We've got an integrator who fits out inspection vehicles for a hydropower operator, and they want a tethered underwater observation ROV from us: about 30 a year. It has to look at dam faces, intake screens and sea outfalls down to 300 m, in fresh and salt water. The operator wants live video from straight down to 45 degrees above level, at least 6,000 lumens, and a reading of the height off the bottom. It must go ahead, sideways, up and down, and turn on the spot, with a pull of 500 N ahead and 300 N sideways and vertically, because it drags its own tether through a current.

The surface unit and the 450 m tether exist already. They give you 400 V DC and 13 A at the vehicle, on two power cores, an earth and a data pair. It goes through a hatch, so keep it within 1.2 m long, 0.8 m wide and 0.75 m high, and under 110 kg dry. It's lifted on a single hook in a swell, so reckon on twice its weight there. The integrator bolts on a self-contained instrument of up to 5 kg in water and doesn't want to drill our structure to do it. If the link drops, the thrusters must stop and the vehicle must come up by itself.

Aim for a build cost of 30,000 euros, without surface unit and tether. We're a small machining shop: there's no money for moulds or dies, and two fitters put everything together, so they should be able to swap a failed unit without stripping the whole vehicle.

**Design reasoning**

## What 300 m and a dragging tether ask for

Sea pressure is 1,025 × 9.81 × 300 = 3.0 MPa, or 30 bar. The supply is 400 × 13 = 5.2 kW. On the hook, I allow 1,850 N, twice the weight of a 93 kg vehicle. The pull sets the number of thrusters, and the power sets their size: about 170 N each.

## Choosing the layout

| Choice | Taken | Alternative | Why it loses |
|---|---|---|---|
| Thrusters | Four level, 30° off the centreline, and two vertical | Two ahead, one across, two vertical | 340 N ahead and 170 N across, against 500 and 300 |
| Angle of the level four | 30°: 4 × 170 × cos 30° = 589 N ahead, 340 N across | 45° | 481 N ahead |
| Motor space | Oil-filled, 0.3 to 0.8 bar over the sea | Dry can | The 12 mm shaft takes 3.0 × 113 = 340 N from the sea, twice the propeller's thrust, and its seal holds 30 bar |
| Side plates | 15 mm polypropylene | 4 mm aluminium, about as stiff | Sinks by some 2.5 kg, where polypropylene floats, so it needs more foam |
| Camera tilt | Inside a fixed dome | Whole camera tilts outside | The actuator needs a sealed shaft, and oil or strength against 30 bar |

The float lies on top and the housing and ballast lie low, which puts the lift about 100 mm above the weight. The vehicle therefore rights itself without thrust.

## One thruster, six times

All six share motor, can, duct and seals, so the fitters learn one unit. The propellers come in two hands.

- **Thrust:** the ring between hub and throat is π(61² − 26²) = 9,570 mm². An ideal duct needs √(170³ / (4 × 1,025 × 0.00957)) = 354 W. The motor gives 2.2 N m at 3,000 rpm, or 691 W, so the propeller may be as poor as 51%.
- **Drive:** direct, with no gears. Torque peaks at 2.8 N m, where the driver opens its bridge at 20 A.
- **Bearings:** two 6001s in the nose take thrust both ways. A 608 floats at the tail.
- **Oil:** four sprung compensators hold 10 mL against cooling, warming and seal weep.
- **Reversing:** the blade sections are ellipses, the same shape from either side. The duct still favours one direction.

A level thruster hangs on three 8 mm rods. The duct rod has 111 mm free between its bushes and takes about 117 N of the thrust, so its ends see 117 × 55 / 50 = 129 MPa. With the deck's give I estimate 145 MPa, below the 205 at yield; fatigue in sea water is still to be worked out. Plain sockets hold both ends, so no thread is bent. The vertical thrusters drop into ledges in the deck.

## Keeping 30 bar out of the electronics

The housing is a 220 mm tube with an 8 mm wall. Hoop stress at its bore is 2 × 3.0 × 110² / (110² − 102²) = 43 MPa. The front is domed, and the rear is a flat 20 mm cap, because thirteen fittings need a flat face. As a plain disc on the tube's end, the cap bends to 1.24 × 3.0 × 107² / 20² = 106 MPa. Holes can double that, near 6061's yield of 240, so the drilled cap must be worked out before its pressure test. Dome and cap each seal with two O-rings.

Titanium would need no anodes, but the price aim rules it out. I use anodised 6061 and give each aluminium housing that we make its own zinc anode.

## Sharing 5.2 kW

A converter on the cap's inner face makes 48 V at 104 A. It draws 5,000 / 0.97 / 400 = 12.9 A, and the sea takes its 155 W through the cap. Six thrusters at 16 A use 96 A. Two resistors of 1 ohm absorb braking: 2 × 53² = 5.6 kW in pulses.

The control board commands six drivers over CAN. A watchdog drops their enable line when the link fails.

## Seeing, and knowing the height

Two lamps with 5,000 lm LEDs sit 566 mm apart, away from the lens, to cut backscatter. The tilting camera and its arm weigh some 20 g, about 21 mm off the axis: 0.004 N m, against the servo's rated 0.06. The float is notched above the camera. An echo sounder looks down between the rails.

## Carrying, lifting and trimming

The hook's load runs from a swivelling M16 eye, rated 500 kg in every direction, through a 35 mm stainless post into 12 mm plates on both faces of the 30 mm deck. The float's pockets are 94 mm deep; at 100 mm they would cost 1.4 kg of lift, more than the 0.9 kg to spare. Four ballast bars in the bow beam weigh 4 × 1.2 = 4.8 kg in water, and a payload takes their place. Each side plate has fourteen free 6.6 mm holes, besides one that the lamp's mounting covers, and the cross beams are perforated.

## What each piece is made of

| Pieces | Material | Process and what it asks |
|---|---|---|
| Side plates, deck | PP, HDPE | Routed; rounded inside corners |
| Float | Subsea foam, 300 kg/m³ | Routed from both sides, painted |
| Cross beams, chassis | 5052 | Laser-cut, bent; one thickness in each piece |
| Rails, sounder shelf | 6061 | Laser-cut |
| End blocks, keel beam, saddles, clamps | 6061 | Milled from bar or plate |
| Housings, caps, motor parts, lamps | 6061 | Turned; seal and bearing seats in one chucking where they must agree |
| Ducts | Acetal | Turned, with windows milled in a web |
| Propellers, hood, camera cradle, servo mount | PA12 | Sintered powder; no mould |
| Shafts, rods, post, load plates, brackets, straps, ballast | Stainless 316 | Turned, sawn or laser-cut; brackets and straps also bent |
| Duct bushes, deck bushes | Phosphor bronze, stainless 316 | Turned from hexagon bar |
| Bulkhead | Acetal | Laser-cut, then drilled |
| Saddle pads | EPDM | Cut from sheet |
| Boards | FR4 | Etched and placed |

Motors, bearings, seals, connectors, converter, camera, servo, sounder and lamp glass are bought.

## Sorting the leads at the rear cap

All leads enter through the rear cap. Thruster, lamp, camera, sounder and tether shells have different threads, so no plug fits another kind of circuit. The six thruster plugs are alike, and so are the two lamp plugs, so each of these must carry the same number as its socket; the model has no such marks yet. The leads to the lamps and to the bow and vertical thrusters are clipped along the rails. The stern leads and the camera's are tied to hanger rods, clear of the ducts.

## Building and swapping

1. Build and oil-fill the thrusters; build the camera and lamps.
2. Bolt the electronics to the cap, slide them into the tube and close the dome.
3. Join beams and rails, and strap the housing down.
4. Add one side plate, then the deck with its level thrusters and camera, then the other plate and the lamps.
5. Bolt down the float, drop in the vertical thrusters and plug in the leads.

A vertical thruster comes out upwards after its plug, two cable clips, one side screw and two bracket bolts. A level one hangs on three nuts, which a long gripping socket reaches through bores in the float. Its bushes are a press fit in the deck, and a soft drift on the rods' ends drives them down. On a stern one, the ties round its rods are cut first.

## Check against the brief

- **Depth, 300 m:** to be tested. Every housing needs a pressure test.
- **Size:** met, 1,028 × 720 × 676 mm over buffers, bolt heads and eye, within 1,200 × 800 × 750.
- **Mass under 110 kg:** met by estimate. I budgeted 80 kg; with subsea foam, oil and cables it comes to about 93 kg. To be weighed.
- **Pull, 500/300/300 N:** missed when rising. The sums give 589, 340 and 340 N, but a thruster pulls less in reverse: the bow pair runs so when going ahead, two of the level four when going sideways, and both vertical ones when rising. Rising asks for 150 / 170 = 88% in reverse, where ducted thrusters commonly keep 65 to 80%, which leaves 221 to 272 N. Ahead that leaves 486 to 530 N, and sideways 281 to 306 N, both to be tested. The thrusters need wider ducts and propellers, sized by a pull test in reverse, which take room in the deck and foam from the float.
- **Turning on the spot:** met. The bow port and stern starboard thrusters, or the other two, give a pure couple of 2 × 170 × 0.3775 = 128 N m.
- **Supply, 13 A:** not shown. 12.9 A takes a converter of 97%; below 5,000 / 5,200 = 96% it would pass 13 A, and the thrusters' current limit must come down.
- **Light, 6,000 lm:** to be tested. The LEDs give 10,000 lm at 1 A, so glass and bezel may take 40% and still leave 6,000 lm. LEDs of 3,500 lm at 0.7 A would save about 11 W per lamp, but could lose only 14%.
- **View to 45° up:** the tilt reaches 90° both ways. I expect the picture to be at least 80% clear from straight down to 60° up; to be tested. Straight up, the float hides its rear half.
- **Height off the bottom:** met by the sounder, a 300 m unit.
- **Lift:** to be tested. The float's pockets hold some 30 kg of water, which must drain at the surface before the full lift. A swell can still snatch at full pockets, 2 × (93 + 30) = 246 kg, and slant the pull, even across the ring. A fixed M10 eye must not bear that: it is rated 230 kg in a straight pull, and 170 kg at 45°. The swivelling M16 is rated 500 kg in every direction. Pulled flat sideways, 2,413 N act 171 mm above the upper plate and bend the 35 mm post to 98 MPa, where the steel yields at 205; a 25 mm post would see 269 MPa. Deck and joints need a proof load, both straight and aslant.
- **Payload, 5 kg:** it bolts to the bow beam without drilling, where the ballast comes out. Whether the vehicle then floats isn't shown: 0.9 + 4.8 − 5 = 0.7 kg of lift would remain in sea water, under 1% of an unweighed vehicle, so the float must be sized again after weighing. In fresh water the stern bars must come out too, and the trim is to be tested. Anywhere else, the vehicle must be trimmed again. There is no spare socket, so the instrument must be self-contained.
- **Link loss:** the drivers stop, and about 1% spare buoyancy brings the vehicle up, but only in the water for which it is trimmed. From sea to fresh water it loses 93 × 0.024 = 2.2 kg of lift and would sink, so two ballast bars must come out first. To be tested in both. The tether's weight in water, which the buyer must give, and the foam's shrinkage at 30 bar are not yet taken off that 1%.
- **Swapping a unit:** met for the vertical thrusters. For the level ones, twelve 22 mm bores in the float let a socket in to the nuts; without them the float would have to come off first. They cost 0.2 kg of lift. Two ways out are to be tried: a level thruster's, 40 mm down and then through the side plate's opening, and the housing's, forwards over the bow beam. Once unplugged, the camera slides forwards out of its clamps when two pinch screws are loose, and a lamp comes off with two side screws.
- **Cost:** not costed; a priced parts list must come before release. One thruster design, printed propellers, aluminium housings and a hobby servo serve it.

Two bought items are open. The compensators have no known stock equivalent and would be made to order. The converter's 720 g and its space are those of bare modules; a finished 5 kW unit is larger and weighs 2 kg or more. Its extra 1.3 kg would use up the 0.9 kg of spare lift and sink the vehicle, so a real unit must be chosen, the housing fitted to it and the float's pockets made smaller still, to win back this lift and what wider ducts take.

## A pull that falls short, and a converter to choose

The model that follows has neither the wider thrusters nor a finished converter yet. Both hold up its release.

design.py (build123d, millimetres) builds the pieces and their assembly, and ends with product, the parts list, where each made piece names the folder of its shop programs. Its other words: bodies: what moves as one, the first standing still; joins: how the copies of a body hold; joints: a tree, each at 0 in the pose drawn; cables: drawn only; order: each copy with the way it comes from, and how far; show: about six seconds of the product at work; yearly: how many are made in a year; spec: the ratings, loads, sizes and flows of such a product; drives: what moves each axis; tools: tool points with their payload; balances: it walks, flies, swims or balances. Part 1 of 5:

FILE: design.py
"""Tethered observation ROV for 300 m: open frame, six ducted thrusters, tilting camera, two lamps, echo sounder.

x points aft, y to starboard, z up, from the middle of the frame's underside.
"""

import math

from build123d import *


# ---- Shop standards
PITCH = {2: 0.4, 3: 0.5, 4: 0.7, 5: 0.8, 6: 1, 8: 1.25, 10: 1.5, 12: 1.75, 16: 2}
TAP_DRILL = {3: 2.5, 4: 3.3, 5: 4.2, 6: 5, 8: 6.8, 10: 8.5, 12: 10.2, 16: 14}
CLEAR = {3: 3.4, 4: 4.5, 5: 5.5, 6: 6.6, 8: 9, 10: 11, 12: 13.5}
RUN_OUT = 3  # pitches of drilled hole under a blind thread
SINK, SUNK = 2.24, 0.3  # ISO 10642 head as a multiple of its thread, and how far it lies below a round wall
C03, C05, C1 = -0.3, -0.5, -1  # chamfers, as the third number of an outline's corner
BOND, SLIP, BEARING_FIT = 0.05, 0.1, 0.005  # on a diameter; the last is k5
SIDES = (-1, 1)

# ---- Side plates
LENGTH, HEIGHT, WIDTH = 1000, 610, 700
PLATE_T, PLATE_EDGE_R = 15, 2
INSIDE = WIDTH / 2 - PLATE_T
BOW_CHAMFER, TOP_R, CHAMFER_R, HEEL_R = 147, 70, 60, 28
BOW_POST, STERN_POST, SILL, LINTEL, CHAMFER_POST, OPENING_R = 75, 43, 54, 425, 65, 45
WINDOW_L, WINDOW_H, WINDOW_R, WINDOW_PITCH, WINDOW_Z = 274, 102, 44, 317, 516
POST_HOLE_Z, POST_HOLE_PITCH, BOW_HOLE_X, STERN_HOLE_X = 370, 68, -465, 481
SILL_HOLES_X, SILL_Z = (-231, -49, 49, 200, 352), 28
WIDE_WASHER_D, WIDE_WASHER_T = 20, 2

# ---- Deck, float and lifting point
DECK_Z, DECK_T = 435, 30
DECK_TOP, DECK_MID = DECK_Z + DECK_T, DECK_Z + DECK_T / 2
DECK_BOLTS_X = (-393, -249, -105, 105, 278, 450)
BARREL_D, BARREL_L, BARREL_IN, DECK_BOLT_HOLE = 14, 20, 20, 30  # barrel nuts in the deck's edges
DECK_WINDOWS = ((245, 0, 260, 300), (-180, 0, 130, 300), (-320, 102, 110, 96), (-320, -102, 110, 96))  # x, y, length, width
DECK_SIDE_WINDOW, DECK_WINDOW_R = (180, 240, 86, 110), 20  # one in each quarter
WELL_X, WELL_W, WELL_R = -400, 160, 30  # a notch in deck and float, through which the camera looks up
BUFFER_D, BUFFER_L, BUFFER_STUD, BUFFER_Y = 12, 14, 10, 322
FLOAT_L, FLOAT_W, FLOAT_H, FLOAT_END_R = 960, 660, 125, 50
RECESS_W, RECESS_Y, RECESS_R, RECESS_LIP_R = 166, 132, 50, 8
CORES, CORE_W, CORE_H, CORE_R = ((-250, 250), (275, 280)), 600, 94, 40  # x and length of the free-flooding pockets that trim the lift
VENT_D, VENT_Y = 12, 200
NUT_BORE_D = 22  # lets a socket through the float to the level thrusters' nuts
STUDS, STUD_SEAT_D, STUD_SEAT_H = ((108, 280), (222, 312)), 26, 12  # two float bolts in each quarter
POST_D, POST_L, POST_THREAD = 35, 155, 26
LOAD_PLATE_L, LOAD_PLATE_W, LOAD_PLATE_T, LOAD_PLATE_BOLT = 70, 160, 12, (22, 65)  # one is the post's foot, one lies under the deck
FOOT_ROOM, FOOT_ROOM_H = 7, 24  # in the float, round the post's foot
EYE = (16, 22, 32, 10, 56, 30)  # swivelling M16: thread, its length, collar, collar height, ring outside, ring inside
TETHER_EYE_X, U_BOLT_SPAN, U_BOLT_LEG, U_BOLT_DROP, U_BOLT_PLATE = 435, 36, 29, 6, (64, 24, 2)
U_BOLT_SEAT_D = 26

# ---- Lower frame
BEAMS_X, BEAM_W, BEAM_H, BEAM_T, BEAM_BEND_R = (-306, 431), 90, 40, 3, 3
BEAM_Z = SILL_Z - BEAM_H / 2
BEAM_TOP = BEAM_Z + BEAM_H
BEAM_PITCH, BEAM_HOLES, BEAM_ROW_X, BEAM_HOLE_D, FLANK_HOLE_D, FLANK_HOLE_Z = 50, 12, 24, 13, 9, 15
BLOCK_T, BLOCK_GAP, BLOCK_CHAMFER, BLOCK_SCREW_X, BLOCK_THREAD = 25, 0.25, 3, 17, 12
BLOCK_W, BLOCK_H = BEAM_W - 2 * BEAM_T - 2 * BLOCK_GAP, BEAM_H - BEAM_T
BLOCK_BOLTS = ((-34.5, 8.5), (0, BEAM_H / 2), (34.5, 8.5))
BALLAST_L, BALLAST_W, BALLAST_T, BALLAST_THREAD = 98, 70, 25, 14
BALLAST_Y = {"bow": (-200, -50, 50, 200), "stern": (-200, 200)}  # trims it level and 1 % light; a payload takes the place of the bow bars
KEEL_W, KEEL_BOLT_X, KEEL_THREAD, KEEL_GAP = 44, 14, 22, 2
ANODE_D, ANODE_T, ANODE_Y = 32, 12, 200
BUTTON_D, BUTTON_H, BUTTON_STUD, BUTTON_THREAD = 12, 10, 6, 7.5  # each small housing is insulated from the frame, so it has an anode of its own
RAIL_Y, RAIL_W, RAIL_T, RAIL_END = 125, 40, 5, 25
RAIL_TOP = BEAM_TOP + RAIL_T
RAIL_SLOTS_X, RAIL_SLOT_L, RAIL_SLOT_W = (-230, 365), 58, 13
SADDLES_X, SADDLE_W, SADDLE_L = (-152, 179), 30, 290
PAD_W, PAD_T, PAD_SQUEEZE, PAD_ANGLE = 8, 4, 0.8, 70  # 40 Shore A and narrow, so that it tensions the strap to 400 N
STRAP_W, STRAP_T, STRAP_BEND_R, STRAP_FOOT = 17, 3, 3, 133
THIN_NUT_H, TAKE_UP = 3, 2  # one thin nut holds the saddle to the rail; a second is set so far above it, more or less as the pad needs
STRAP_Z = RAIL_TOP + 2 * THIN_NUT_H + TAKE_UP
CLIPS = {20: (12, 1.4, 5.3, 18, 24), 6: (10, 1.2, 4.4, 11, 16)}  # band width, thickness, hole, screw and end from the cable
CLIPS_X, DECK_CLIPS, CLIP_THREAD = (-60, 65, 105), ((-45, 110), (45, 110), (220, 160)), 12
SOUNDER_X, SOUNDER_W, SOUNDER_H, SOUNDER_R, SOUNDER_SEAM = 270, 76, 76, 16, 28
SOUNDER_COVER_X, SOUNDER_COVER_W, SOUNDER_COVER_H, SOUNDER_RIB_X, SOUNDER_RIB_D = -6, 54, 3, -20, 4
TRANSDUCER_D, TRANSDUCER_H, SOUNDER_SCREW, SOUNDER_GLAND = 55, 26, 27, (16, 18)
SHELF_W, SHELF_BOLT_X = 76, 25

# ---- Thrusters; z runs along the shaft toward the duct's exit, from the duct's mounting pads
LEVEL_X, LEVEL_Y, LEVEL_Z, LEVEL_ANGLE = 400, 205, 234, 30
DUCT_EXIT_Z, DUCT_MOUTH_R, DUCT_EXIT_R, DUCT_THROAT_R = 70, 78, 64, 61
DUCT_MOUTH_Z, DUCT_LIP_R = -12, 8
WASHER_T, LARGE_WASHER_T, NUT_H = 1.6, 2, 6.8
DUCT_FLAT = DUCT_MOUTH_R - WASHER_T
BUSH_AF, BUSH_HEAD = 17, 8
BUSH_THREAD, BUSH_PITCH, BUSH_L, BUSH_RELIEF, BUSH_SOCKET, BUSH_TAP_L, BUSH_HOLE_L = 14, 1.5, 9.5, 2.5, 10, 11.4, 13.7
BUSH_TOP = DUCT_FLAT + BUSH_HEAD
VERTICAL_Y, BRACKET_Y = INSIDE - BUSH_TOP, INSIDE - 2 * BUSH_TOP
SEAT_GAP, SEAT_LEDGE, SEAT_NOTCH_W, SEAT_NOTCH_L, SEAT_NOTCH_R = 0.5, 5, 34, 16, 8  # the vertical ducts' seats in the deck
BRACKET_T, BRACKET_BEND_R, BRACKET_W, BRACKET_LEG, BRACKET_FOOT, BRACKET_BOLT = 3, 3, 30, 26, (20, 72), (18, 26)
STRUTS, STRUT_T, STRUT_FILLET = 4, 8, 6
DUCT_WEB_Z, DUCT_SCREW_R, DUCT_SCREW_THREAD = 15, 20.5, 12
CAN_R, CAN_BORE, CAN_Z, CAN_L = 39, 70.05, -130, 86
NOSE_BORE, NOSE_BORE_L = 70.5, 19  # the stator goes in dry from this end, clear of the O-ring's seat; the glue is laid in its own seat
LEDGE_R, GLUE_ROOM_L, GLUE_ROOM_DEEP = 33.2, 2, 0.4  # the stator stops on a ledge, behind a groove for spare glue
CAN_FLANGE_R, CAN_FLANGE_Z, CAN_FLANGE_T, LEAD_NOTCH_D = 25, -113.7, 4.5, 15  # centres and carries the bearing plate; its notch takes the stator's leads
CAN_SCREW_IN, CAN_SCREWS, CAN_SCREW_THREAD = 6, 4, 8.2
CORD, GROOVE_W, GROOVE_DEEP, GROOVE_IN = 2, 2.7, 1.5, 11.5  # radial seat for a 2 mm O-ring
SPIGOT_L, STEP_BACK = 16, 0.2  # a spigot's step stops so far short of its tube's lead-in
RELIEF = (0.7, 9, 11)  # a tube's mouth is so much deeper, this far in, that the O-ring passes the screw holes untouched; its lead-in ends at the last
NOSE_Z, NOSE_FACE_Z, NOSE_FACE_R, NOSE_BLEND_R, NOSE_PILOT_R, NOSE_END_Z = CAN_Z + CAN_L, 5, 26.5, 45, 13, 12
TAIL_Z, TAIL_R, TAIL_BAND, GLAND_BOSS_R, GLAND_BOSS_H = -155, 9, 0.5, 16, 1.5
GLAND_Z = TAIL_Z - GLAND_BOSS_H
TAIL_ROOM_R, TAIL_WALL, TAIL_RECESS, OIL_PLUG_R, OIL_PLUG_THREAD, OIL_HOLE_L, TAIL_ANODE_R = 23, 12, 5.5, 22, 11, 15, 23
FILL_R, FILL_SEAT_D, FILL_SEAT_DEEP, FILL_WAY_D, VALVE_D, VALVE_L, VALVE_DEEP = 27.5, 12.5, 0.8, 3, 4.5, 6.5, 21  # a check valve lies under the filler's plug
VALVE_PRESS, VALVE_DRILL, VALVE_DRILL_DEEP = 0.06, VALVE_D - 0.2, VALVE_DEEP + 1  # it is so much thicker than its reamed seat, which is drilled deeper
# Oil: draw a vacuum at the bleed plug, fill through the valve until it runs clear, shut the bleed, then pump in 4 mL more, which the valve holds.
# Of the compensators' 10 mL, that leaves 6 for swelling (4.1 at 80 C), and 4 for shrinking (1.7 at -2 C and 30 bar) and the seal's weep.
COMPENSATOR_COUNT, COMPENSATOR_D, COMPENSATOR_L, COMPENSATOR_STUD, COMPENSATOR_THREAD = 4, 15, 38, 5, 7
COMPENSATOR_R, COMPENSATOR_Z, COMPENSATOR_BORE, SEA_HOLE_D, SEA_HOLE_Z = 24, -22, 16, 2.5, -13.5
HANGER_Z, HANGER_Y, HANGER_SEAT, HANGER_SEAT_D = -140, 30, 14, 15
ROD_D, ROD_SOCKET_D = 8, 8.1  # each end is bedded in a plain socket with retaining compound, so that no thread is bent
HANGER_FLOOR, ROD_TAP_L, ROD_THREAD, DUCT_ROD_THREAD, ROD_NUT_D = -8, 12, 23, 8.5, 21
DECK_LAND, DECK_SQUEEZE, DECK_PRESS = 17, 0.3, 0.08  # the deck under a nut, gauged from its underside; the bush is so much shorter, and so much thicker than its hole
ROD_NUT_DEEP = DECK_T - DECK_LAND
DECK_BUSH_AF, DECK_BUSH_HEAD = 24, 6
DECK_BUSH_D, DECK_BUSH_L, DECK_BUSH_SOCKET = 14, DECK_LAND - DECK_SQUEEZE, 13
DECK_BUSH_HOLE = DECK_BUSH_D - DECK_PRESS
TIE_W, TIE_T, TIE_HEAD, TIES_Z = 4.8, 1.2, (5, 6, 8), (310, 355, 400)  # they hold the camera's lead to a tail rod
LEAD_TIE_Z = 285  # one more holds each stern thruster's own lead to its inner tail rod
ROD_TOP = DECK_TOP - 1
TAIL_ROD_L, DUCT_ROD_L = ROD_TOP - LEVEL_Z - HANGER_FLOOR, ROD_TOP - LEVEL_Z - DUCT_FLAT + BUSH_L
GLAND_THREAD, GLAND_STUD, GLAND_AF, GLAND_L, GLAND_CLAMP_R, SLEEVE_D, SLEEVE_L = 16, 10, 24, 22, 16, 16, 54
STATOR_D, STATOR_BORE, STATOR_L, STATOR_Z, STATOR_SLOTS, WINDING_H, WINDING_RIM = 70, 51, 36, -103, 18, 5, 3
AIR_GAP, ROTOR_BORE, ROTOR_OVER, ROTOR_POLES = 0.6, 40, 2, 20
MAIN_BEARING, TAIL_BEARING = (12, 28, 8, 17.1), (8, 22, 7, 12.5)  # 6001 and 608: bore, outside, width, inner ring
MAIN_BEARING_Z, TAIL_BEARING_Z = -56, -122
CIRCLIP_T, CIRCLIP_SLOT, CIRCLIP_GROOVE = 1.2, 1.3, 29.4  # DIN 472 28 x 1.2
WEB_R, WEB_T, WEB_HOLE_D, WEB_HOLE_R, WEB_HOLES = 22.5, 11, 8, 17, 3  # tail bearing plate
WEB_RIM_R, WEB_RIM_T, WEB_PILOT_H, WEB_SCREW_R, WEB_SCREW_COUNT = 31, 3.5, 2, 28, 4
LEAD_HOLE_R, LEAD_SLIT, LEAD_BUSH_L, LEAD_RELIEF_R = 18.5, 5, 7, 20.5  # the stator's leads slip into their hole through a slit
COUPLER_X, COUPLER_L, COUPLER_W, COUPLER_H, COUPLER_WALL, COUPLER_MATE, COUPLER_EAR_T, COUPLER_SCREW_Y = 1, 8, 22, 9, 1, 5, 3, 15.5  # they end in a socket on the plate's back
SERVICE_LOOP = 16  # half the width of the turn in which the lead's cores lie; it lets the tail stand 70 off the can for plugging
SEAL_SEAT_Z, SEAL_SEAT_D, SEAL_SEAT_L, SEAL_HEAD_D, SEAL_ROOM_R, SHAFT_HOLE = -10, 23, 7, 21, 12.5, 13  # 12 mm face seal
SHAFT_D, COLLAR_D, COLLAR_L, HUB_SEAT_D, NUT_THREAD_L = 12, 15.5, 3, 10, 13
COLLAR_Z = MAIN_BEARING_Z + 2 * MAIN_BEARING[2]
KEY_W, KEY_L, KEY_Z, KEYWAY_DEEP, HUB_KEYWAY = 3, 16, -80, 1.8, 6.4  # DIN 6885 A 3 x 3 x 16
HUB_NECK_D, HUB_NECK_L, HUB_FLANGE_D = 16, 6, 44
PIN_D, PIN_L, PIN_Z, PROP_SEAT_Z, SHAFT_END_Z = 4, 24, 21, 50, 73
PROP_Z, PROP_END_Z, PROP_ROOT_R, PROP_TIP_GAP, PROP_BLADES, PROP_PITCH, BLADE_Z = 16.5, 60, 26, 1.5, 4, 110, 39
BLADE_SECTIONS = ((10, 24, 7), (28, 38, 5), (45, 47, 3.5), (61, 50, 2.5))  # radius, chord, thickness

# ---- Electronics housing; its pieces have z along the vehicle's x
HULL_Z, HULL_R, HULL_BORE, HULL_X, HULL_L = 135, 110, 204, -212, 426
HULL_END = HULL_X + HULL_L
HULL_SEAT, HULL_SPIGOT_L, HULL_ROOM_R = 206, 34, 90  # H8/f7
HULL_CORD, HULL_GROOVE_W, HULL_GROOVE_DEEP, HULL_GROOVES_IN = 3.5, 4.8, 2.8, (17, 25)
HULL_SCREWS, HULL_SCREW_IN, HULL_SCREW_THREAD, HULL_RELIEF = 6, 8, 7.5, (1, 12, 15)
PRY_L, PRY_W = 20, 4  # two notches at each end of the tube, to lever the dome and the cap out
DOME_H, DOME_KNUCKLE_R, DOME_WALL, DOME_FLOOR_R = 71, 55, 11, 24
CAP_FLANGE, CAP_T = 12, 20  # thickness
CAP_FACE = HULL_END + CAP_FLANGE
CAP_INSIDE = CAP_FACE - CAP_T
PORT_THREAD, PORT_PITCH, PORT_R, PORT_PLAY = 14, 1.5, 74, 0.5
PORT_FLAT, FLAT_PLAY, FLAT_CORNER_R = 1, 0.15, 3  # each socket's stud has a flat, and stands in a D-hole that sets its angle
PORT_STUD_L, PORT_NUT, TETHER_THREAD, TETHER_NUT = 35, (19, 11), 20, (27, 12)  # a tube spanner 27 across reaches each small nut
PORT_WASHER, TETHER_WASHER = (14.3, 22, 1), (20.5, 30, 1)  # toothed: they lock the nuts and earth the shells
PORT_CORD, PORT_LAND, PORT_GROOVE_W, PORT_GROOVE_DEEP = 1.5, 1, 2, 1.15  # the O-ring under each fitting's hexagon
PORT_ANGLES = {"lamp": 12, "vertical": 34, "bow": 56, "stern": 78}  # above the level, on each side
SOUNDER_PORT_ANGLE, CAMERA_PORT_UP, CENTRE_PORT_UP, CENTRE_PORT_PITCH = -25, 46, 14, 38
CAP_ANODE_R, CAP_ANODE_ANGLE, CAP_ANODE_THREAD = 78, 222, 10
SOCKET_AF, SOCKET_HEX_H, SOCKET_L, PLUG_D, PLUG_L, PLUG_OUT_Z, PLUG_OUT = 22, 8, 18, 22, 44, 35, 18
SHELLS = {"tether": 24, "thruster": 16, "lamp": 14, "camera": 12, "sounder": 10}  # each circuit has a shell thread of its own, so that no plug fits another's socket
TETHER_AF, TETHER_CAP_D = 30, 30
CHASSIS_T, CHASSIS_Z, CHASSIS_W, CHASSIS_X, CHASSIS_END, CHASSIS_BEND_R = 4, 120, 168, -165, 20, 4
TONGUE_W, FLANGE_H, FLANGE_SCREW_Y, FLANGE_SCREWS_DOWN, FLANGE_THREAD = 90, 50, 32, (18, 38), 11
EARTH_AT, EARTH_THREAD, LUG_T, LUG_REACH, LUG_TUBE, SPRING_WASHER_T = 40, 8, 1.6, 14, 4.2, 0.9  # earth screw inside the cap, and its ring terminal
CHASSIS_HOLE_X, CHASSIS_HOLE_D = -22, 12  # cable way
BULKHEAD_D, BULKHEAD_T, FAN_UP, FAN_W, FAN_H, FAN_PITCH, AIR_HOLE_D, AIR_HOLE_R = 203, 8, 38, 60, 25, 50, 30, 72
COMPASS_L, COMPASS_W, COMPASS_DOWN, COMPASS_SCREW, COMPASS_WAY, COMPASS_WAY_D = 32, 16, 75, 12, (44, 45), 10  # ahead of the bulkhead, away from the fan and the heavy leads
BOARD_T, BOARD_HOLE, BOARD_IN, STANDOFF_D, STANDOFF_L, PILLAR_L = 1.6, 3.2, 4, 4.2, 10, 25
DRIVER_L, DRIVER_W, DRIVERS_X, DRIVER_Y = 84, 66, (-100, -5, 90), 42
DRIVER_PLUGS = {"power": (-25, 27), "motor": (14, 25), "hall": (-10.5, 28), "bus in": (-38, -6), "bus out": (38, -6)}
PHASE_PITCH = 10
POWER_L, POWER_W, POWER_X, POWER_OUT_X, POWER_IN_Y, POWER_LAMP_Y = 120, 120, -95, (-34, -6, 22), 20, 42
BRAKE_OUT_X, BRAKE_OUT_Y = -54, 32
RESISTOR_X, RESISTOR_Y, RESISTOR_L, RESISTOR_W, RESISTOR_H, RESISTOR_FOOT, RESISTOR_SPAN, RESISTOR_PITCH = 95, 46, 50, 29, 16, 2, 70, (39.7, 21.4)  # two brake resistors under the chassis
PROBE_L, PROBE_W, PROBE_H, PROBE_DOWN, PROBE_SCREW, PROBE_THREAD = 24, 10, 4, 95.7, 8.5, 6  # one at each end of the bilge, 1.3 above the tube's floor
CONTROL_L, CONTROL_W = 104, 60
CONTROL_PLUGS = {"supply": (-46, 0), "bus": (-40, -24), "bus end": (-40, 24), "fan": (-47.5, 13), "leak": (26, -24), "bow leak": (-28, -25.5), "compass": (-9, -24.5), "modem": (46, 0), "camera": (46, -12.5), "depth": (40, -24), "sounder": (40, 25.5)}
CONVERTER_W, CONVERTER_H, CONVERTER_T, CONVERTER_DOWN = 104, 50, 46, 45  # its base plate lies on the cap, which the sea cools
TERMINAL_Y, TERMINAL_DOWN, TERMINAL_D, TERMINAL_L, TERMINAL_HOLE = 16, 43, 12, 14, 16
CHASSIS_AFT = CAP_INSIDE - CONVERTER_T
MODEM_L, MODEM_W, MODEM_H = 84, 50, 14
DRIVER_Z = CHASSIS_Z + STANDOFF_L
UPPER_Z = DRIVER_Z + BOARD_T + PILLAR_L
POWER_Z = CHASSIS_Z + CHASSIS_T - STANDOFF_L

# ---- Camera; z runs forward from the head's face
CAMERA_X, CAMERA_Z, CAMERA_R, CAMERA_BORE, CAMERA_TUBE_L = -409, 375, 43, 76, 170
HEAD_R, HEAD_FLANGE, HEAD_L, HEAD_ROOM_R, HEAD_ROOM_L, HEAD_BORE_R = 59, 12, 26, 38, 20, 26
CAMERA_CAP_T, CAMERA_PORT_R, CAMERA_PORT_DRILL, CAMERA_WIRE_R, CAMERA_WIRE_D, CAMERA_ANODE = 26, 30, 24.5, 29, 10, (-20, 25)
CAMERA_BACK = -HEAD_L - CAMERA_TUBE_L
PORT_DOME_R, PORT_DOME_WALL, PORT_FLANGE_R, PORT_FLANGE_T, PORT_ROOT_R, LAND_H = 42, 4, 48, 5, 1.5, 1.5
LAND_R, HOOD_PRESS_R = PORT_FLANGE_R + 0.1, 45  # the whole flange lies on the land, and the hood presses only outside the O-ring's groove
PORT_SKIRT = 12  # sets the dome's centre, and the tilt axis, ahead of the clamp ring
TILT_Z = LAND_H + PORT_FLANGE_T + PORT_SKIRT
HOOD_L, HOOD_WALL, HOOD_RING, HOOD_TIP_R, HOOD_TAPER_Z, HOOD_SCREW_R, HOOD_SCREWS = 73, 3, 11, 50, 28, 53, 6
HOOD_GRIP, HOOD_HEAD_D, HOOD_INSERT_L, HOOD_GAP = 7, 6.5, 5, 0.3  # the gap lets the screws draw the dome right down
HOOD_CUT = ((HOOD_L, 29), (60, 29, 3), (49, -9, 60), (35, -40, 3), (HOOD_L, -45))  # forward, up
HOOD_SLOT_W, HOOD_CHEEK_H = 48, 9  # a slot in each lip, for the view up and down
CAMERA_CLAMPS_X, CLAMP_W, CLAMP_WALL, CLAMP_PLAY, CLAMP_SLIT, LUG_L, LUG_H = (-363, -294), 18, 5, 0.1, 2, 13, 22
CAMERA_FOOT_W, CAMERA_BOLT_Y, CAMERA_BOLT_THREAD = 60, 21, 13
CAMERA_PLUG_L = 70
SERVO_L, SERVO_W, SERVO_EARS, SERVO_EAR_T, SERVO_PITCH, SERVO_UP, SERVO_DOWN, SERVO_AXIS = 22.8, 12.2, 32.3, 2.5, 27.8, 6.8, 15.9, 6.1
SERVO_BOSS_H, SPLINE_D, SPLINE_H, SPLINE_SEAT_D = 4, 4.8, 3, 4.7
SERVO_MID, SPLINE_TOP = SERVO_AXIS - SERVO_L / 2, SERVO_UP + SERVO_BOSS_H + SPLINE_H
MOUNT_W, MOUNT_T, MOUNT_WALL, MOUNT_NOSE, MOUNT_SCREW_R, MOUNT_THREAD = 18, 3, 5, 12.5, 31.5, 6
CRADLE_R, CRADLE_T, CRADLE_W, MODULE_W, MODULE_PITCH, LENS_D, LENS_L = 14, 4.5, 28, 28, 22, 14, 14
ENCODER_L, ENCODER_W, ENCODER_H, ENCODER_DOWN, ENCODER_SCREW_Y = 110, 38, 24, 6, 25

# ---- Lamps; z runs forward from the middle of the clamp
LAMP_X, LAMP_Y, LAMP_Z, LAMP_TILT, LAMP_BOLT = -413, 283, 95.5, 15, 22
LAMP_R, LAMP_BACK, LAMP_FRONT, LAMP_HEAD_R, LAMP_HEAD_Z, BEZEL_Z = 29, -84, 63, 38, 23, 30
LAMP_THREAD, LAMP_PITCH, LAMP_FACE_Z, LAMP_LAND_R, LAMP_ROOM_R, LAMP_FLOOR, LAMP_ANODE_R = 68, 1.5, 41, 27.5, 18, 14, 21
GLASS_D, GLASS_T, GASKET_T, GASKET_SQUEEZE, BEZEL_EYE_R = 63, 15, 0.8, 0.2, 26  # DIN 7080 sight glass for 40 bar
BEZEL_BORE, BEZEL_GAP = GLASS_D + 0.7, 0.5  # takes any glass within DIN 7080, and tightens on it, clear of the body's shoulder
SLIP_RING_T, SPANNER_D, SPANNER_R, SPANNER_DEEP = 0.5, 4, 34, 3  # the bezel turns on a PTFE ring, by a pin spanner
LED_SEAT_D, LED_SEAT_Z, LED_SEAT_T, LED_W, LED_SCREW, LED_WIRE_R, LED_WIRE_D = 48, 26, 8, 24, 9, 15, 5
SEAT_SCREW_R, SEAT_SCREW_THREAD, LED_DRIVER = 21, 9.5, (14, 28, 20)
LAMP_CLAMP_W, LAMP_FOOT_W, LAMP_BOLT_THREAD = 20, 60, 16
LAMP_SOCKET_D, LAMP_SOCKET_L, LAMP_PLUG_L = 24, 28, 30

THRUSTER_LEAD, THIN_LEAD, BEND = 9, 6, 3.3  # cable diameters, and their bend radius in diameters
MAIN_CORE, POWER_CORE, WINDING_CORE = 9.5, 3.5, 2.4  # 25 and 2.5 mm2 in silicone, 2 mm2 in PTFE
UP, DOWN = (Align.CENTER, Align.CENTER, Align.MIN), (Align.CENTER, Align.CENTER, Align.MAX)


# ---- Sketch and hole helpers
def polar(radius, angle):
    return radius * math.cos(math.radians(angle)), radius * math.sin(math.radians(angle))


def on(point, way, across=None):
    """A place whose z points along way, and whose x along across."""
    return Plane(point, x_dir=across, z_dir=way).location


def radial(radius, z, count, start):
    """Places round a cylinder that look outward."""
    return [on((*polar(radius, start + 360 * k / count), z), (*polar(1, start + 360 * k / count), 0), (0, 0, 1)) for k in range(count)]


def circle_of(radius, count, start=0):
    return [polar(radius, start + 360 * k / count) for k in range(count)]


def four(x, y):
    return [(a * x, b * y) for a in SIDES for b in SIDES]


def outline(*corners, plane=Plane.XY):
    """A closed outline; a corner's third number rounds it, or chamfers it if negative."""
    with BuildSketch(plane) as sketch:
        Polygon(*[corner[:2] for corner in corners], align=None)
        for u, v, size in (corner for corner in corners if len(corner) == 3):
            (fillet if size > 0 else chamfer)(sketch.vertices().sort_by_distance((u, v, 0))[0], abs(size))
    return sketch.sketch


def half_section(*corners):
    """The outline of a turned piece, as (radius, z) corners."""
    return outline(*corners, plane=Plane.XZ)


def groove(radius, z, width, depth):
    """The section of a groove that goes inward from radius, or outward if depth is negative."""
    return half_section((radius, z), (radius - depth, z), (radius - depth, z + width), (radius, z + width))


class TappedHole(BasePartObject):
    """A blind metric thread with its tap drill's run-out."""

    def __init__(self, d, depth, drilled=0):
        hole = Solid.make_cylinder(d / 2, depth + 1, Plane((0, 0, 1), z_dir=(0, 0, -1)))
        pilot = Solid.make_cylinder(TAP_DRILL[d] / 2, drilled or depth + RUN_OUT * PITCH[d], Plane((0, 0, 0), z_dir=(0, 0, -1)))
        super().__init__(hole.fuse(pilot), mode=Mode.SUBTRACT)


def sink_d(d):
    return SINK * d + 2 * SUNK


# ---- Places that several pieces share
def level_thruster(end, side):
    along, across = polar(1, LEVEL_ANGLE)
    return on((end * LEVEL_X, side * LEVEL_Y, LEVEL_Z), (end * along, -side * across, 0), (0, 0, 1))


def lamp(side):
    ahead, down = polar(1, LAMP_TILT)
    return on((LAMP_X, side * LAMP_Y, LAMP_Z), (-ahead, 0, -down), (0, side, 0))


def spot(place, x=0, y=0, z=0):
    return (place * Pos(x, y, z)).position


LEVEL = [level_thruster(end, side) for end in SIDES for side in SIDES]  # bow port, bow starboard, stern port, stern starboard
VERTICAL = [on((0, side * VERTICAL_Y, DECK_MID), (0, 0, 1), (1, 0, 0)) for side in SIDES]
THRUSTERS = LEVEL + VERTICAL
DUCTS = LEVEL + [place * Rot(0, 0, 90) for place in VERTICAL]
LAMPS = [lamp(side) for side in SIDES]
TAIL_RODS = [tuple(spot(place, 0, side * HANGER_Y, HANGER_Z))[:2] for place in LEVEL for side in SIDES]
STERN_RODS = [spot(place, 0, side * HANGER_Y, HANGER_Z) for place, side in zip(LEVEL[2:], SIDES)]  # the inner ones
DUCT_RODS = four(LEVEL_X, LEVEL_Y)
LAMP_BOLTS = [(p.X, p.Z) for p in (spot(LAMPS[1], 0, side * LAMP_BOLT) for side in SIDES)]
BEAM_BOLTS = [(beam + x, BEAM_Z + z) for beam in BEAMS_X for x, z in BLOCK_BOLTS]
KEEL_BOLTS = [(side * KEEL_BOLT_X, SILL_Z) for side in SIDES]
PLATE_BOLT_HOLES = [*((x, DECK_MID) for x in (0, *DECK_BOLTS_X)), *BEAM_BOLTS, *KEEL_BOLTS, *LAMP_BOLTS]
LOWER_LAMP_BOLT = min(LAMP_BOLTS, key=lambda p: p[1])
PLATE_SPARE_HOLES = [
    *((BOW_HOLE_X, POST_HOLE_Z - k * POST_HOLE_PITCH) for k in range(4)),
    *((STERN_HOLE_X, POST_HOLE_Z - k * POST_HOLE_PITCH) for k in range(5)),
    *((x, SILL_Z) for x in SILL_HOLES_X),
    (LOWER_LAMP_BOLT[0], LOWER_LAMP_BOLT[1] + 2 * LAMP_BOLT),
]
BARRELS = [(x, side * (INSIDE - BARREL_IN)) for side in SIDES for x in DECK_BOLTS_X]
CAMERA_BOLTS = [(x, side * CAMERA_BOLT_Y) for x in CAMERA_CLAMPS_X for side in SIDES]
DECK_CLIP_SCREWS = [(x, y + CLIPS[6][3]) for x, y in DECK_CLIPS]
BRACKET_BOLTS = four(BRACKET_BOLT[1], BRACKET_Y - BRACKET_BOLT[0])
POST_BOLTS = four(*LOAD_PLATE_BOLT)
FLOAT_BOLTS = [at for stud in STUDS for at in four(*stud)]
U_BOLT_LEGS = [(TETHER_EYE_X + side * U_BOLT_SPAN / 2, 0) for side in SIDES]
VENTS = [(x, side * VENT_Y) for x, _ in CORES for side in SIDES]
DECK_OPENINGS = [*DECK_WINDOWS, *((x, y, *DECK_SIDE_WINDOW[2:]) for x, y in four(*DECK_SIDE_WINDOW[:2]))]
PORTS = {(name, side): (side * polar(PORT_R, angle)[0], polar(PORT_R, angle)[1]) for name, angle in PORT_ANGLES.items() for side in SIDES}
PORTS |= {"sounder": polar(PORT_R, SOUNDER_PORT_ANGLE), "camera": (0, CAMERA_PORT_UP), "tether": (0, CENTRE_PORT_UP)}
PORTS |= {"depth": (-CENTRE_PORT_PITCH, CENTRE_PORT_UP), "vent": (CENTRE_PORT_PITCH, CENTRE_PORT_UP)}
TAPPED_PORTS = [PORTS["depth"], PORTS["vent"]]
SOCKET_PORTS = {port: at for port, at in PORTS.items() if port not in ("tether", "depth", "vent")}
PLUGS = {port: Pos(*at, CAP_FLANGE) * Rot(0, 0, 0 if port == "sounder" else math.degrees(math.atan2(at[1], at[0]))) for port, at in SOCKET_PORTS.items()}
CAP_ANODE = polar(CAP_ANODE_R, CAP_ANODE_ANGLE)
TERMINALS = [(side * TERMINAL_Y, -TERMINAL_DOWN) for side in SIDES]
COMPASS_SCREWS = [(side * COMPASS_SCREW, -COMPASS_DOWN) for side in SIDES]
PROBE_SCREWS = [(side * PROBE_SCREW, -PROBE_DOWN) for side in SIDES]
RESISTOR_HOLES = four(RESISTOR_PITCH[0] / 2, RESISTOR_PITCH[1] / 2)[::3]
RESISTORS = [on((RESISTOR_X, side * RESISTOR_Y, CHASSIS_Z), (0, 0, -1), (1, 0, 0)) for side in SIDES]
RESISTOR_SCREWS = [tuple(spot(place, *hole))[:2] for place in RESISTORS for hole in RESISTOR_HOLES]
FLANGE_SCREWS = [(side * FLANGE_SCREW_Y, CHASSIS_Z - HULL_Z - down) for side in SIDES for down in FLANGE_SCREWS_DOWN]
FAN_SCREWS = [(x, FAN_UP + y) for x, y in four(FAN_PITCH / 2, FAN_PITCH / 2)]
DRIVERS = [Pos(x, side * DRIVER_Y, DRIVER_Z) * Rot(0, 0, 90 - 90 * side) for side in SIDES for x in DRIVERS_X]
DRIVER_HOLES = four(DRIVER_L / 2 - BOARD_IN, DRIVER_W / 2 - BOARD_IN)
DRIVER_POSTS = [tuple(spot(place, *hole))[:2] for place in DRIVERS for hole in DRIVER_HOLES]
UPPER_HOLES = four(DRIVER_L / 2 - BOARD_IN, DRIVER_Y - DRIVER_W / 2 + BOARD_IN)
PILLARS = [(at + x, y) for at in DRIVERS_X[1:] for x, y in UPPER_HOLES]
POWER_HOLES = four(POWER_L / 2 - BOARD_IN, POWER_W / 2 - BOARD_IN)
POWER_POSTS = [(POWER_X + x, y) for x, y in POWER_HOLES]


# ---- Frame
def make_side_plate():
    half = LENGTH / 2
    inner_chamfer = BOW_CHAMFER + CHAMFER_POST * math.sqrt(2)
    with BuildPart() as plate:
        with BuildSketch():
            add(outline((BOW_CHAMFER - half, 0, CHAMFER_R), (half, 0, HEEL_R), (half, HEIGHT, TOP_R), (-half, HEIGHT, TOP_R), (-half, BOW_CHAMFER, CHAMFER_R)))
            opening = [(inner_chamfer - SILL - half, SILL), (half - STERN_POST, SILL), (half - STERN_POST, LINTEL), (BOW_POST - half, LINTEL), (BOW_POST - half, inner_chamfer - BOW_POST)]
            add(outline(*[(*corner, OPENING_R) for corner in opening]), mode=Mode.SUBTRACT)
            with Locations((0, WINDOW_Z)), GridLocations(WINDOW_PITCH, 0, 3, 1):
                RectangleRounded(WINDOW_L, WINDOW_H, WINDOW_R, mode=Mode.SUBTRACT)
        extrude(amount=PLATE_T)
        fillet(plate.edges().filter_by(Plane.XY), PLATE_EDGE_R)
        with Locations(*PLATE_BOLT_HOLES):
            Hole(CLEAR[8] / 2)
        with Locations(*PLATE_SPARE_HOLES):
            Hole(CLEAR[6] / 2)
    return plate.part


def camera_well():
    with BuildSketch() as well, Locations((WELL_X, 0)):
        RectangleRounded(LENGTH / 2, WELL_W, WELL_R, align=(Align.MAX, Align.CENTER))
    return well.sketch


def make_deck():
    seat_r = DUCT_MOUTH_R + SEAT_GAP
    with BuildPart() as deck:
        with BuildSketch():
            Rectangle(LENGTH, 2 * INSIDE)
            add(camera_well(), mode=Mode.SUBTRACT)
            for x, y, length, width in DECK_OPENINGS:
                with Locations((x, y)):
                    RectangleRounded(length, width, DECK_WINDOW_R, mode=Mode.SUBTRACT)
            with Locations((0, -VERTICAL_Y), (0, VERTICAL_Y)):
                RectangleRounded(SEAT_NOTCH_W, 2 * (BUSH_TOP + SEAT_NOTCH_L), SEAT_NOTCH_R, mode=Mode.SUBTRACT)
        extrude(amount=DECK_T)
        # each vertical duct drops onto a ledge, between the side plate and the notch for its bracket
        for radius, z in ((seat_r - SEAT_LEDGE, 0), (seat_r, DECK_T / 2 + DUCT_MOUTH_Z)):
            with BuildSketch(Plane.XY.offset(z)):
                with Locations((0, -INSIDE), (0, INSIDE)):
                    SlotCenterToCenter(2 * BUSH_TOP, 2 * radius, rotation=90)
            extrude(amount=DECK_T, mode=Mode.SUBTRACT)
        with Locations(*[(x, y, DECK_T) for x, y in TAIL_RODS + DUCT_RODS]):
            CounterBoreHole(DECK_BUSH_HOLE / 2, ROD_NUT_D / 2, ROD_NUT_DEEP)
        with Locations(*[(x, y, DECK_T) for x, y in U_BOLT_LEGS]):
            CounterBoreHole(CLEAR[8] / 2, U_BOLT_SEAT_D / 2, ROD_NUT_DEEP)
        with Locations(*[(x, y, DECK_T) for x, y in CAMERA_BOLTS + BRACKET_BOLTS]):
            Hole(CLEAR[6] / 2)
        with Locations(*[(x, y, DECK_T) for x, y in BARRELS]):
            Hole(BARREL_D / 2 + 0.1, (DECK_T + BARREL_L) / 2)
        with Locations(*FLOAT_BOLTS, *POST_BOLTS):
            Hole(CLEAR[8] / 2)
        with Locations(*[on((x, y, 0), (0, 0, -1)) for x, y in DECK_CLIP_SCREWS]):
            TappedHole(4, CLIP_THREAD)
        with Locations(*[on((x, side * INSIDE, DECK_T / 2), (0, side, 0)) for side in SIDES for x in DECK_BOLTS_X]):
            Hole(CLEAR[8] / 2, DECK_BOLT_HOLE)
        with Locations(*[on((end * LENGTH / 2, side * BUFFER_Y, DECK_T / 2), (end, 0, 0)) for end in SIDES for side in SIDES]):
            TappedHole(4, BUFFER_STUD + 2)
    return deck.part


FOOT_POCKET = (LOAD_PLATE_L + 2 * FOOT_ROOM, LOAD_PLATE_W + 2 * FOOT_ROOM, 10 + FOOT_ROOM)


def make_float():
    with BuildPart() as block:
        Box(FLOAT_L, FLOAT_W, FLOAT_H, align=UP)
        fillet(block.edges().filter_by(Axis.Y).group_by(Axis.Z)[-1], FLOAT_END_R)
        with BuildSketch():
            with Locations((0, -FLOAT_W / 2), (0, FLOAT_W / 2)):
                RectangleRounded(RECESS_W, FLOAT_W - 2 * RECESS_Y, RECESS_R)
            add(camera_well())
        extrude(amount=FLOAT_H, mode=Mode.SUBTRACT)
        fillet([edge for edge in block.edges().filter_by(Axis.Z) if abs(edge.center().X) < RECESS_W and abs(edge.center().Y) > FLOAT_W / 2 - 1], RECESS_LIP_R)
        with BuildSketch():
            for x, length in CORES:
                with Locations((x, 0)):
                    RectangleRounded(length, CORE_W, CORE_R)
        extrude(amount=CORE_H, mode=Mode.SUBTRACT)
        with BuildSketch():
            RectangleRounded(*FOOT_POCKET)
        extrude(amount=FOOT_ROOM_H, mode=Mode.SUBTRACT)
        with Locations(*VENTS):
            Hole(VENT_D / 2)
        with Locations(*TAIL_RODS, *DUCT_RODS):
            Hole(NUT_BORE_D / 2)
        with Locations(*[(x, y, FLOAT_H) for x, y in FLOAT_BOLTS]):
            CounterBoreHole(CLEAR[10] / 2, STUD_SEAT_D / 2, STUD_SEAT_H)
        Hole(POST_D / 2 + 0.5)
    return block.part


def make_lifting_post():
    with BuildPart() as post:
        revolve(half_section((0, 0), (POST_D / 2, 0, C1), (POST_D / 2, POST_L, C05), (0, POST_L)), Axis.Z)
        with Locations((0, 0, POST_L)):
            TappedHole(EYE[0], POST_THREAD)
    return post.part


def make_load_plate():
    with BuildPart() as plate:
        with BuildSketch():
            RectangleRounded(LOAD_PLATE_L, LOAD_PLATE_W, 10)
            Circle(POST_D / 2 + 0.1, mode=Mode.SUBTRACT)
            with Locations(*POST_BOLTS):
                Circle(CLEAR[8] / 2, mode=Mode.SUBTRACT)
        extrude(amount=LOAD_PLATE_T)
    return plate.part


BEAM_ROW_Y = [(k - (BEAM_HOLES - 1) / 2) * BEAM_PITCH for k in range(BEAM_HOLES)]
BEAM_WEB_HOLES = [
    *((0, y, CLEAR[6]) for y in BEAM_ROW_Y),
    *((side * BEAM_ROW_X, y + BEAM_PITCH / 2, BEAM_HOLE_D) for side in SIDES for y in BEAM_ROW_Y[:-1]),
    *((x, y, CLEAR[6]) for x, y in four(BLOCK_SCREW_X, INSIDE - BLOCK_T / 2)),
]


def make_cross_beam():
    half, outer_r = BEAM_W / 2, BEAM_BEND_R + BEAM_T
    with BuildPart() as beam:
        channel = outline((-half, 0), (-half, BEAM_H, outer_r), (half, BEAM_H, outer_r), (half, 0), (half - BEAM_T, 0), (half - BEAM_T, BLOCK_H, BEAM_BEND_R), (BEAM_T - half, BLOCK_H, BEAM_BEND_R), (BEAM_T - half, 0), plane=Plane.XZ)
        extrude(channel, INSIDE, both=True)
        with BuildSketch():
            for x, y, d in BEAM_WEB_HOLES:
                with Locations((x, y)):
                    Circle(d / 2)
        extrude(amount=BEAM_H, mode=Mode.SUBTRACT)
        with Locations(*[on((0, y, FLANK_HOLE_Z), (1, 0, 0)) for y in BEAM_ROW_Y]):
            Hole(FLANK_HOLE_D / 2, BEAM_W)
    return beam.part


def make_end_block():
    with BuildPart() as block:
        extrude(outline((-BLOCK_W / 2, 0), (BLOCK_W / 2, 0), (BLOCK_W / 2, BLOCK_H, -BLOCK_CHAMFER), (-BLOCK_W / 2, BLOCK_H, -BLOCK_CHAMFER)), BLOCK_T)
        with Locations(*BLOCK_BOLTS):
            Hole(8 / 2)
        with Locations(*[on((side * BLOCK_SCREW_X, BLOCK_H, BLOCK_T / 2), (0, 1, 0)) for side in SIDES]):
            TappedHole(6, BLOCK_THREAD)
    return block.part


def make_ballast_bar():
    with BuildPart() as bar:
        Box(BALLAST_W, BALLAST_L, BALLAST_T, align=DOWN)
        with Locations((0, -BEAM_PITCH / 2), (0, BEAM_PITCH / 2)):
            TappedHole(6, BALLAST_THREAD)
    return bar.part


def make_keel_beam():
    with BuildPart() as keel:
        Box(KEEL_W, 2 * INSIDE, BEAM_H, align=UP)
        with Locations(on((0, 0, HULL_Z - BEAM_Z), (1, 0, 0))):
            Hole(HULL_R + KEEL_GAP, KEEL_W)
        with Locations(*[on((x, side * INSIDE, BEAM_H / 2), (0, side, 0)) for side in SIDES for x, _ in KEEL_BOLTS]):
            TappedHole(8, KEEL_THREAD)
        with Locations(*[(x, y, BEAM_H) for x, y in four(KEEL_BOLT_X, RAIL_Y)]):
            TappedHole(6, BLOCK_THREAD)
        with Locations(*[on((KEEL_W / 2, side * ANODE_Y, BEAM_H / 2), (1, 0, 0)) for side in SIDES]):
            TappedHole(6, BLOCK_THREAD)
    return keel.part


RAIL_HOLES_X = (*BEAMS_X, *SADDLES_X, -KEEL_BOLT_X, KEEL_BOLT_X, SOUNDER_X - SHELF_BOLT_X, SOUNDER_X + SHELF_BOLT_X)


def make_rail():
    with BuildPart() as rail:
        with BuildSketch():
            with Locations((sum(BEAMS_X) / 2, 0)):
                RectangleRounded(BEAMS_X[1] - BEAMS_X[0] + 2 * RAIL_END, RAIL_W, 5)
            with Locations(*[(x, 0) for x in RAIL_HOLES_X]):
                Circle(CLEAR[6] / 2, mode=Mode.SUBTRACT)
            with Locations(*[(x, 0) for x in RAIL_SLOTS_X]):
                SlotOverall(RAIL_SLOT_L, RAIL_SLOT_W, mode=Mode.SUBTRACT)
        extrude(amount=RAIL_T)
        with Locations(*[(x, 0) for x in CLIPS_X]):
            Hole(5 / 2)
    return rail.part


def make_saddle():
    with BuildPart() as saddle:
        with BuildSketch():
            Rectangle(SADDLE_L, BEAM_H, align=(Align.CENTER, Align.MIN))
            with Locations((0, HULL_Z - BEAM_Z)):
                Circle(HULL_R + PAD_T - PAD_SQUEEZE, mode=Mode.SUBTRACT)
        extrude(amount=SADDLE_W / 2, both=True)
        with Locations(*[on((side * RAIL_Y, BEAM_H, 0), (0, 1, 0)) for side in SIDES]):
            Hole(CLEAR[6] / 2)
    return saddle.part


def make_saddle_pad():
    seat = HULL_R + PAD_T - PAD_SQUEEZE
    with BuildPart() as pad:
        with BuildSketch(Plane.XZ.rotated((0, 0, -90 - PAD_ANGLE / 2))):
            with Locations((seat - PAD_T / 2, 0)):
                Rectangle(PAD_T, PAD_W)
        revolve(axis=Axis.Z, revolution_arc=PAD_ANGLE)
    return pad.part


def make_strap():
    foot, middle, bend = STRAP_Z - HULL_Z + STRAP_T / 2, HULL_R + STRAP_T / 2, STRAP_BEND_R + STRAP_T / 2
    with BuildPart() as strap:
        with BuildLine() as path:
            FilletPolyline((STRAP_FOOT, foot), (middle, foot), (middle, 0), radius=bend)
            CenterArc((0, 0), middle, 0, 180)
            FilletPolyline((-middle, 0), (-middle, foot), (-STRAP_FOOT, foot), radius=bend)
        with BuildSketch(Plane((STRAP_FOOT, foot, 0), x_dir=(0, 1, 0), z_dir=(-1, 0, 0))):
            Rectangle(STRAP_T, STRAP_W)
        sweep(path=path.line)
        with Locations(*[on((side * RAIL_Y, foot, 0), (0, 1, 0)) for side in SIDES]):
            Hole(CLEAR[6] / 2, STRAP_T)
    return strap.part

def make_sounder_shelf():
    with BuildPart() as shelf:
        with BuildSketch():
            RectangleRounded(SHELF_W, 2 * RAIL_Y + RAIL_W, 5)
            Circle(TRANSDUCER_D / 2 + 1, mode=Mode.SUBTRACT)
            with Locations(*four(SOUNDER_SCREW, SOUNDER_SCREW)):
                Circle(CLEAR[5] / 2, mode=Mode.SUBTRACT)
            with Locations(*four(SHELF_BOLT_X, RAIL_Y)):
                Circle(CLEAR[6] / 2, mode=Mode.SUBTRACT)
        extrude(amount=RAIL_T)
    return shelf.part


def make_tail_rod():
    with BuildPart() as rod:
        revolve(half_section((0, 0), (ROD_D / 2, 0, C03), (ROD_D / 2, TAIL_ROD_L, -0.9), (0, TAIL_ROD_L)), Axis.Z)
        with Locations(on((0, 0, 0), (0, 0, -1))):
            TappedHole(5, ROD_TAP_L)
    return rod.part


def make_duct_rod():
    with BuildPart() as rod:
        revolve(half_section((0, 0), (ROD_D / 2, 0, -0.9), (ROD_D / 2, DUCT_ROD_L, -0.9), (0, DUCT_ROD_L)), Axis.Z)
    return rod.part


def rod_bush(flats, head, d, length, socket):
    """A hexagon on z = 0 and a shank below it; a plain socket for a rod."""
    with BuildPart() as bush:
        with BuildSketch():
            RegularPolygon(flats / 2, 6, major_radius=False)
        extrude(amount=head)
        revolve(half_section((0, -length), (d / 2, -length, C05), (d / 2, 0), (0, 0)), Axis.Z)
        with Locations((0, 0, head)):
            CounterBoreHole(ROD_D / 2, ROD_SOCKET_D / 2, socket)
    return bush.part


def make_deck_bush():
    """The nut draws it into its reamed hole and squeezes the deck between hexagon and washer, until the washer meets the shank."""
    return rod_bush(DECK_BUSH_AF, DECK_BUSH_HEAD, DECK_BUSH_D, DECK_BUSH_L, DECK_BUSH_SOCKET)


def make_duct_bush():
    with BuildPart() as bush:
        add(rod_bush(BUSH_AF, BUSH_HEAD, BUSH_THREAD, BUSH_L, BUSH_SOCKET))
        revolve(groove(BUSH_THREAD / 2, -BUSH_RELIEF, BUSH_RELIEF, 1.1), Axis.Z, mode=Mode.SUBTRACT)  # thread relief
    return bush.part


def bracket_foot():
    reach, side = BRACKET_BOLT
    with BuildSketch() as foot:
        with Locations((-reach, 0)):
            RectangleRounded(*BRACKET_FOOT, 5)
        with Locations((-reach, -side), (-reach, side)):
            Circle(CLEAR[6] / 2, mode=Mode.SUBTRACT)
    return foot.sketch


def make_duct_bracket():
    """Its foot lies on z = 0, and its leg on the inner bush of a vertical duct, at x = 0."""
    t, r, back = BRACKET_T, BRACKET_BEND_R, -BRACKET_BOLT[0]
    with BuildPart() as bracket:
        extrude(outline((back, 0), (-t, 0, r), (-t, -BRACKET_LEG), (0, -BRACKET_LEG), (0, t, r + t), (back, t), plane=Plane.XZ), BRACKET_W / 2, both=True)
        extrude(bracket_foot(), t)
        with Locations(on((0, 0, -DECK_T / 2), (1, 0, 0))):
            Hole(CLEAR[8] / 2, t)
    return bracket.part


# ---- Thruster: a direct drive, filled with oil through the valve in its tail
def tube_mouth(bore, relief):
    """From the seal's seat out to the tube's end."""
    deep, wide, lead = relief
    return [(bore / 2, lead), (bore / 2 + deep, wide), (bore / 2 + deep, 0, C03)]


def spigot_step(radius, relief, shoulder, way):
    """From the spigot to its shoulder, over the step that fills the tube's mouth."""
    deep, wide, lead = relief
    return [(radius, shoulder + way * (lead - STEP_BACK)), (radius + deep, shoulder + way * (wide - STEP_BACK)), (radius + deep, shoulder)]


def both_ends(end, length):
    return half_section(*end, *[(r, length - z, *rest) for r, z, *rest in reversed(end)])


def sealed_tube(radius, bore, length):
    return both_ends([*tube_mouth(bore, RELIEF), (radius, 0, C03)], length)


WEB_SCREWS = circle_of(WEB_SCREW_R, WEB_SCREW_COUNT, 45)


def make_motor_can():
    back, ledge, seat = CAN_FLANGE_Z - CAN_Z, STATOR_Z - CAN_Z, CAN_L - NOSE_BORE_L
    front, bore = back + CAN_FLANGE_T, CAN_BORE / 2
    nose_mouth = [(r, CAN_L - z, *rest) for r, z, *rest in reversed(tube_mouth(NOSE_BORE, RELIEF))]
    inside = [(NOSE_BORE / 2, seat), (bore, seat - 2), (bore, ledge), (LEDGE_R, ledge), (LEDGE_R, front, 0.5), (CAN_FLANGE_R, front, C03), (CAN_FLANGE_R, back, C05), (bore, back)]
    with BuildPart() as can:
        revolve(half_section(*tube_mouth(CAN_BORE, RELIEF), (CAN_R, 0, C03), (CAN_R, CAN_L, C03), *nose_mouth, *inside), Axis.Z)
        revolve(groove(bore, ledge, GLUE_ROOM_L, -GLUE_ROOM_DEEP), Axis.Z, mode=Mode.SUBTRACT)
        with Locations(*WEB_SCREWS):
            Hole(3 / 2)
        with Locations((CAN_FLANGE_R, 0)):
            Hole(LEAD_NOTCH_D / 2)
        with Locations(*radial(CAN_R, CAN_SCREW_IN, CAN_SCREWS, 45), *radial(CAN_R, CAN_L - CAN_SCREW_IN, CAN_SCREWS, 45)):
            CounterSinkHole(CLEAR[4] / 2, sink_d(4) / 2, 6, 90)
    return can.part


SPIGOT_R, NOSE_SPIGOT_R = (CAN_BORE - SLIP) / 2, (NOSE_BORE - SLIP) / 2
STEP_R, NOSE_STEP_R = SPIGOT_R + RELIEF[0], NOSE_SPIGOT_R + RELIEF[0]
NOSE_SCREW_THREAD = round(CAN_SCREW_THREAD + NOSE_STEP_R - STEP_R, 1)
NOSE_GROOVE_Z, TAIL_GROOVE_Z = NOSE_Z - GROOVE_IN - GROOVE_W, CAN_Z + GROOVE_IN
SEAL_FACE_Z = SEAL_SEAT_Z - SEAL_SEAT_L
TAIL_MOUTH_Z = CAN_Z + SPIGOT_L
HANGERS = [on((HANGER_SEAT, side * HANGER_Y, HANGER_Z), (1, 0, 0)) for side in SIDES]
HANGER_SCREWS = [on((-HANGER_SEAT, side * HANGER_Y, HANGER_Z), (-1, 0, 0)) for side in SIDES]
OIL_PLUG, TAIL_ANODE = on((-OIL_PLUG_R, 0, TAIL_Z), (0, 0, -1)), on((0, TAIL_ANODE_R, TAIL_Z), (0, 0, -1))
FILLER = on((FILL_R, 0, TAIL_Z + FILL_SEAT_DEEP), (0, 0, -1))
COMPENSATORS = [on((x, y, COMPENSATOR_Z), (0, 0, -1)) for x, y in circle_of(COMPENSATOR_R, COMPENSATOR_COUNT)]
OIL_WAYS = circle_of(WEB_HOLE_R, WEB_HOLES)[1:]
COUPLER = on((COUPLER_X, 0, CAN_FLANGE_Z - WEB_T), (0, 0, -1), (1, 0, 0))
COUPLER_EARS = [(COUPLER_L / 2, side * COUPLER_SCREW_Y) for side in SIDES]
COUPLER_SCREWS = [(COUPLER_X + x, y) for x, y in COUPLER_EARS]


def make_motor_nose():
    face_z, seat_r = NOSE_Z - SPIGOT_L, MAIN_BEARING[1] / 2
    outside = [(NOSE_SPIGOT_R, face_z, C05), *spigot_step(NOSE_SPIGOT_R, RELIEF, NOSE_Z, -1), (CAN_R, NOSE_Z, C03), (CAN_R, NOSE_Z + 9, NOSE_BLEND_R), (NOSE_FACE_R, NOSE_FACE_Z), (NOSE_PILOT_R, NOSE_FACE_Z), (NOSE_PILOT_R, NOSE_END_Z, C05)]
    inside = [(SHAFT_HOLE / 2, NOSE_END_Z), (SHAFT_HOLE / 2, SEAL_SEAT_Z), (SEAL_SEAT_D / 2, SEAL_SEAT_Z), (SEAL_SEAT_D / 2, SEAL_FACE_Z), (SEAL_ROOM_R, SEAL_FACE_Z - 2.5), (SEAL_ROOM_R, COLLAR_Z)]
    with BuildPart() as nose:
        revolve(half_section(*outside, *inside, (seat_r, COLLAR_Z), (seat_r, face_z, C05)), Axis.Z)
        revolve(groove(NOSE_SPIGOT_R, NOSE_GROOVE_Z, GROOVE_W, GROOVE_DEEP), Axis.Z, mode=Mode.SUBTRACT)
        revolve(groove(seat_r, MAIN_BEARING_Z - CIRCLIP_SLOT, CIRCLIP_SLOT, seat_r - CIRCLIP_GROOVE / 2), Axis.Z, mode=Mode.SUBTRACT)
        with Locations(*radial(NOSE_STEP_R, NOSE_Z - CAN_SCREW_IN, CAN_SCREWS, 45)):
            TappedHole(4, NOSE_SCREW_THREAD)
        with Locations(*[(x, y, NOSE_FACE_Z) for x, y in circle_of(DUCT_SCREW_R, STRUTS, 45)]):
            TappedHole(4, DUCT_SCREW_THREAD)
        with Locations(*COMPENSATORS):
            Cylinder(COMPENSATOR_BORE / 2, COMPENSATOR_Z - face_z, align=UP, mode=Mode.SUBTRACT)
            TappedHole(5, COMPENSATOR_THREAD)
        with Locations(*radial(CAN_R, SEA_HOLE_Z, COMPENSATOR_COUNT, 0)):
            Hole(SEA_HOLE_D / 2, CAN_R - COMPENSATOR_R)  # lets the sea into the compensator's hollow stud
    return nose.part
